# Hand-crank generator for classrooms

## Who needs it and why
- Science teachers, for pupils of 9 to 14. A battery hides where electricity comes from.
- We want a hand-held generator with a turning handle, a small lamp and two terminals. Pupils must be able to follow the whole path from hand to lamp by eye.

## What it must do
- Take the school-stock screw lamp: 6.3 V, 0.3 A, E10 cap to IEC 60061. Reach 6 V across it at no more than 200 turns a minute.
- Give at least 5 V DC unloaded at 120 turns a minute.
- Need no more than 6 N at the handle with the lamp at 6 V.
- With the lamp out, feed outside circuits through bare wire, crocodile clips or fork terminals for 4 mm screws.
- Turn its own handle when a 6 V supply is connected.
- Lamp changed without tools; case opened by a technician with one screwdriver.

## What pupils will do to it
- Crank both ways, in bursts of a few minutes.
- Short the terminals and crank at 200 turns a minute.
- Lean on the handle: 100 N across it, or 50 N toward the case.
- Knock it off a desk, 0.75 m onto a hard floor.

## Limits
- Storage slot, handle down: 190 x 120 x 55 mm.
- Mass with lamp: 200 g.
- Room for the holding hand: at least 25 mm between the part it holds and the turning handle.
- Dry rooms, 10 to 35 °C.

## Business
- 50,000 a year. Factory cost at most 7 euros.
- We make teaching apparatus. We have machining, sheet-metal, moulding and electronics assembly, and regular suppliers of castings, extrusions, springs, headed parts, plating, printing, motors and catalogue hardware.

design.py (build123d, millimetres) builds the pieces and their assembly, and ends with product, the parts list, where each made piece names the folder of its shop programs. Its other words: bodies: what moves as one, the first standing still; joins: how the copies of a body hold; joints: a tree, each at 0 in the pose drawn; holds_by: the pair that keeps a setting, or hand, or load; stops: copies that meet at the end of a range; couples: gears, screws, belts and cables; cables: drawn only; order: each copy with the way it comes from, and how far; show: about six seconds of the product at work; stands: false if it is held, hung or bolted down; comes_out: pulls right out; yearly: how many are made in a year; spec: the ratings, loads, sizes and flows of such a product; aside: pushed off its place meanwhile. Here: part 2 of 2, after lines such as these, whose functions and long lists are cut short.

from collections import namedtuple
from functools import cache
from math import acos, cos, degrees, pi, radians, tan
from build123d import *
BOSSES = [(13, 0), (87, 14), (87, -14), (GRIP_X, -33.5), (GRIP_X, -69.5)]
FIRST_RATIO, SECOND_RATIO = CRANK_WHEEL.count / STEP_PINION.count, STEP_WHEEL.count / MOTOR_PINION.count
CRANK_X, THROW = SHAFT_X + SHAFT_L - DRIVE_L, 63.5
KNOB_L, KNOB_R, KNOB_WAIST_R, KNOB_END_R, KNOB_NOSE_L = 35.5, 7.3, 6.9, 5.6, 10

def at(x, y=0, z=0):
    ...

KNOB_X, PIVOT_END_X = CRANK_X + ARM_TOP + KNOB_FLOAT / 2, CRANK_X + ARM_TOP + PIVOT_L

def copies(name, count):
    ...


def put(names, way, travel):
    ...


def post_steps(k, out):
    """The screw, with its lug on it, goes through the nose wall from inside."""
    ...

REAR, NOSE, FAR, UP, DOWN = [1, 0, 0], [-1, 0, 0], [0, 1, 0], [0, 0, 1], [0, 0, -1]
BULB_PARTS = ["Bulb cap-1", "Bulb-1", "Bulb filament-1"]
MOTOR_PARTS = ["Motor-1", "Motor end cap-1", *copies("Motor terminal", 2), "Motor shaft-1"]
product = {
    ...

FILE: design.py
    "order": [
        {"put": ["Near shell-1"]},
        *post_steps(1, 40),
        # Axle, journals and teeth get a silicone grease, which doesn't craze the case
        {"group": "layshaft", "steps": [
            {"put": ["Stepped gear-1"]}, put(["Gear axle-1"], REAR, 25),
            put(["Axle washer-1"], NOSE, 10), put(["Axle washer-2"], REAR, 10)]},
        {"group": "motor", "steps": [
            {"put": MOTOR_PARTS}, put(["Motor spacer-1"], REAR, 20), put(["Motor pinion-1"], REAR, 20)]},
        {"group": "shaft", "steps": [
            {"put": ["Crank shaft-1"]},
            put(["Crank-1"], REAR, 15),  # moulded on
            put(["Bearing-2"], NOSE, 40),
            put(["Bearing-1"], NOSE, 25),
            put(["Thrust washer-2"], NOSE, 15),
            put(["Thrust washer-1"], NOSE, 15),
            put(["Crank gear-1"], NOSE, 15),
            {**put(["Drive pin-1"], FAR, 30),
             "aside": {name: [4, 0, 0] for name in ("Crank gear-1", "Bearing-1", *copies("Thrust washer", 2))}},
            put(["E-clip-1"], UP, 25)]},
        # The three are laid into the shell one by one, their teeth rolling into mesh; listed as one group
        {"group": "train", "steps": [{"put": ["@layshaft"]}, put(["@motor"], UP, 30), put(["@shaft"], UP, 40)]},
        put(["@train"], FAR, 50),
        # The socket gets its wires before its seat; the other ends are soldered before the case is shut
        {"group": "lamp", "steps": [
            {"put": ["Lamp socket-1", "Socket insulator-1", "Socket contact-1"]}, put(["Lamp seat-1"], REAR, 20)]},
        put(["@lamp"], FAR, 40),
        {"group": "cover", "steps": [{"put": ["Far shell-1"]}, *post_steps(2, -40)]},
        put(["@cover"], FAR, 40),
        put(copies("Case screw", len(BOSSES)), FAR, 40),
        put(["Knob nut-1"], NOSE, 15),
        put(["Knob-1"], REAR, 30),
        put(["Knob washer-1"], REAR, 20),
        put(["Knob screw-1"], REAR, 50),
        {"group": "black", "steps": [{"put": ["Black cap-1"]}, put(["Cap insert-1"], REAR, 10)]},
        put(["@black"], NOSE, 20),
        {"group": "red", "steps": [{"put": ["Red cap-1"]}, put(["Cap insert-2"], REAR, 10)]},
        put(["@red"], NOSE, 20),
        put(BULB_PARTS, NOSE, 30),
    ],
    "show": [
        {"move": {"crank": 180, "knob": -180}, "seconds": 1},
        {"light": True, "seconds": 0.1},
        {"move": {"crank": 1440, "knob": -1440}, "seconds": 3.5, "steady": True},
        {"light": False, "seconds": 0.2},
        {"move": {"black cap": 1080, "red cap": 1080}, "seconds": 0.8},
        {"move": {"black cap": 0, "red cap": 0}, "seconds": 0.8},
    ],
    "stands": False,  # held by its grip
    "spec": {
        "size": [171, 49, 108],
        "volts": 6,
        "watts": 1.8,  # at 6 V, with about 165 rpm at the crank
        "work": [{"drive": "crank", "by": "hand", "out": "rotor", "travel": round(360 * FIRST_RATIO * SECOND_RATIO), "newtons": 6}],
        # Nothing stops the crank: its greatest torque comes with the posts shorted at 200 rpm. A hand may also lean on the knob
        "loads": [{"joint": "crank", "newton_metres": 0.85},
                  {"on": "Knob-1", "newtons": 100, "way": UP, "at": at(KNOB_X + KNOB_L / 2, 0, -THROW)},
                  {"on": "Knob-1", "newtons": 50, "way": NOSE, "at": at(KNOB_X + KNOB_L, 0, -THROW)}],
    },
}
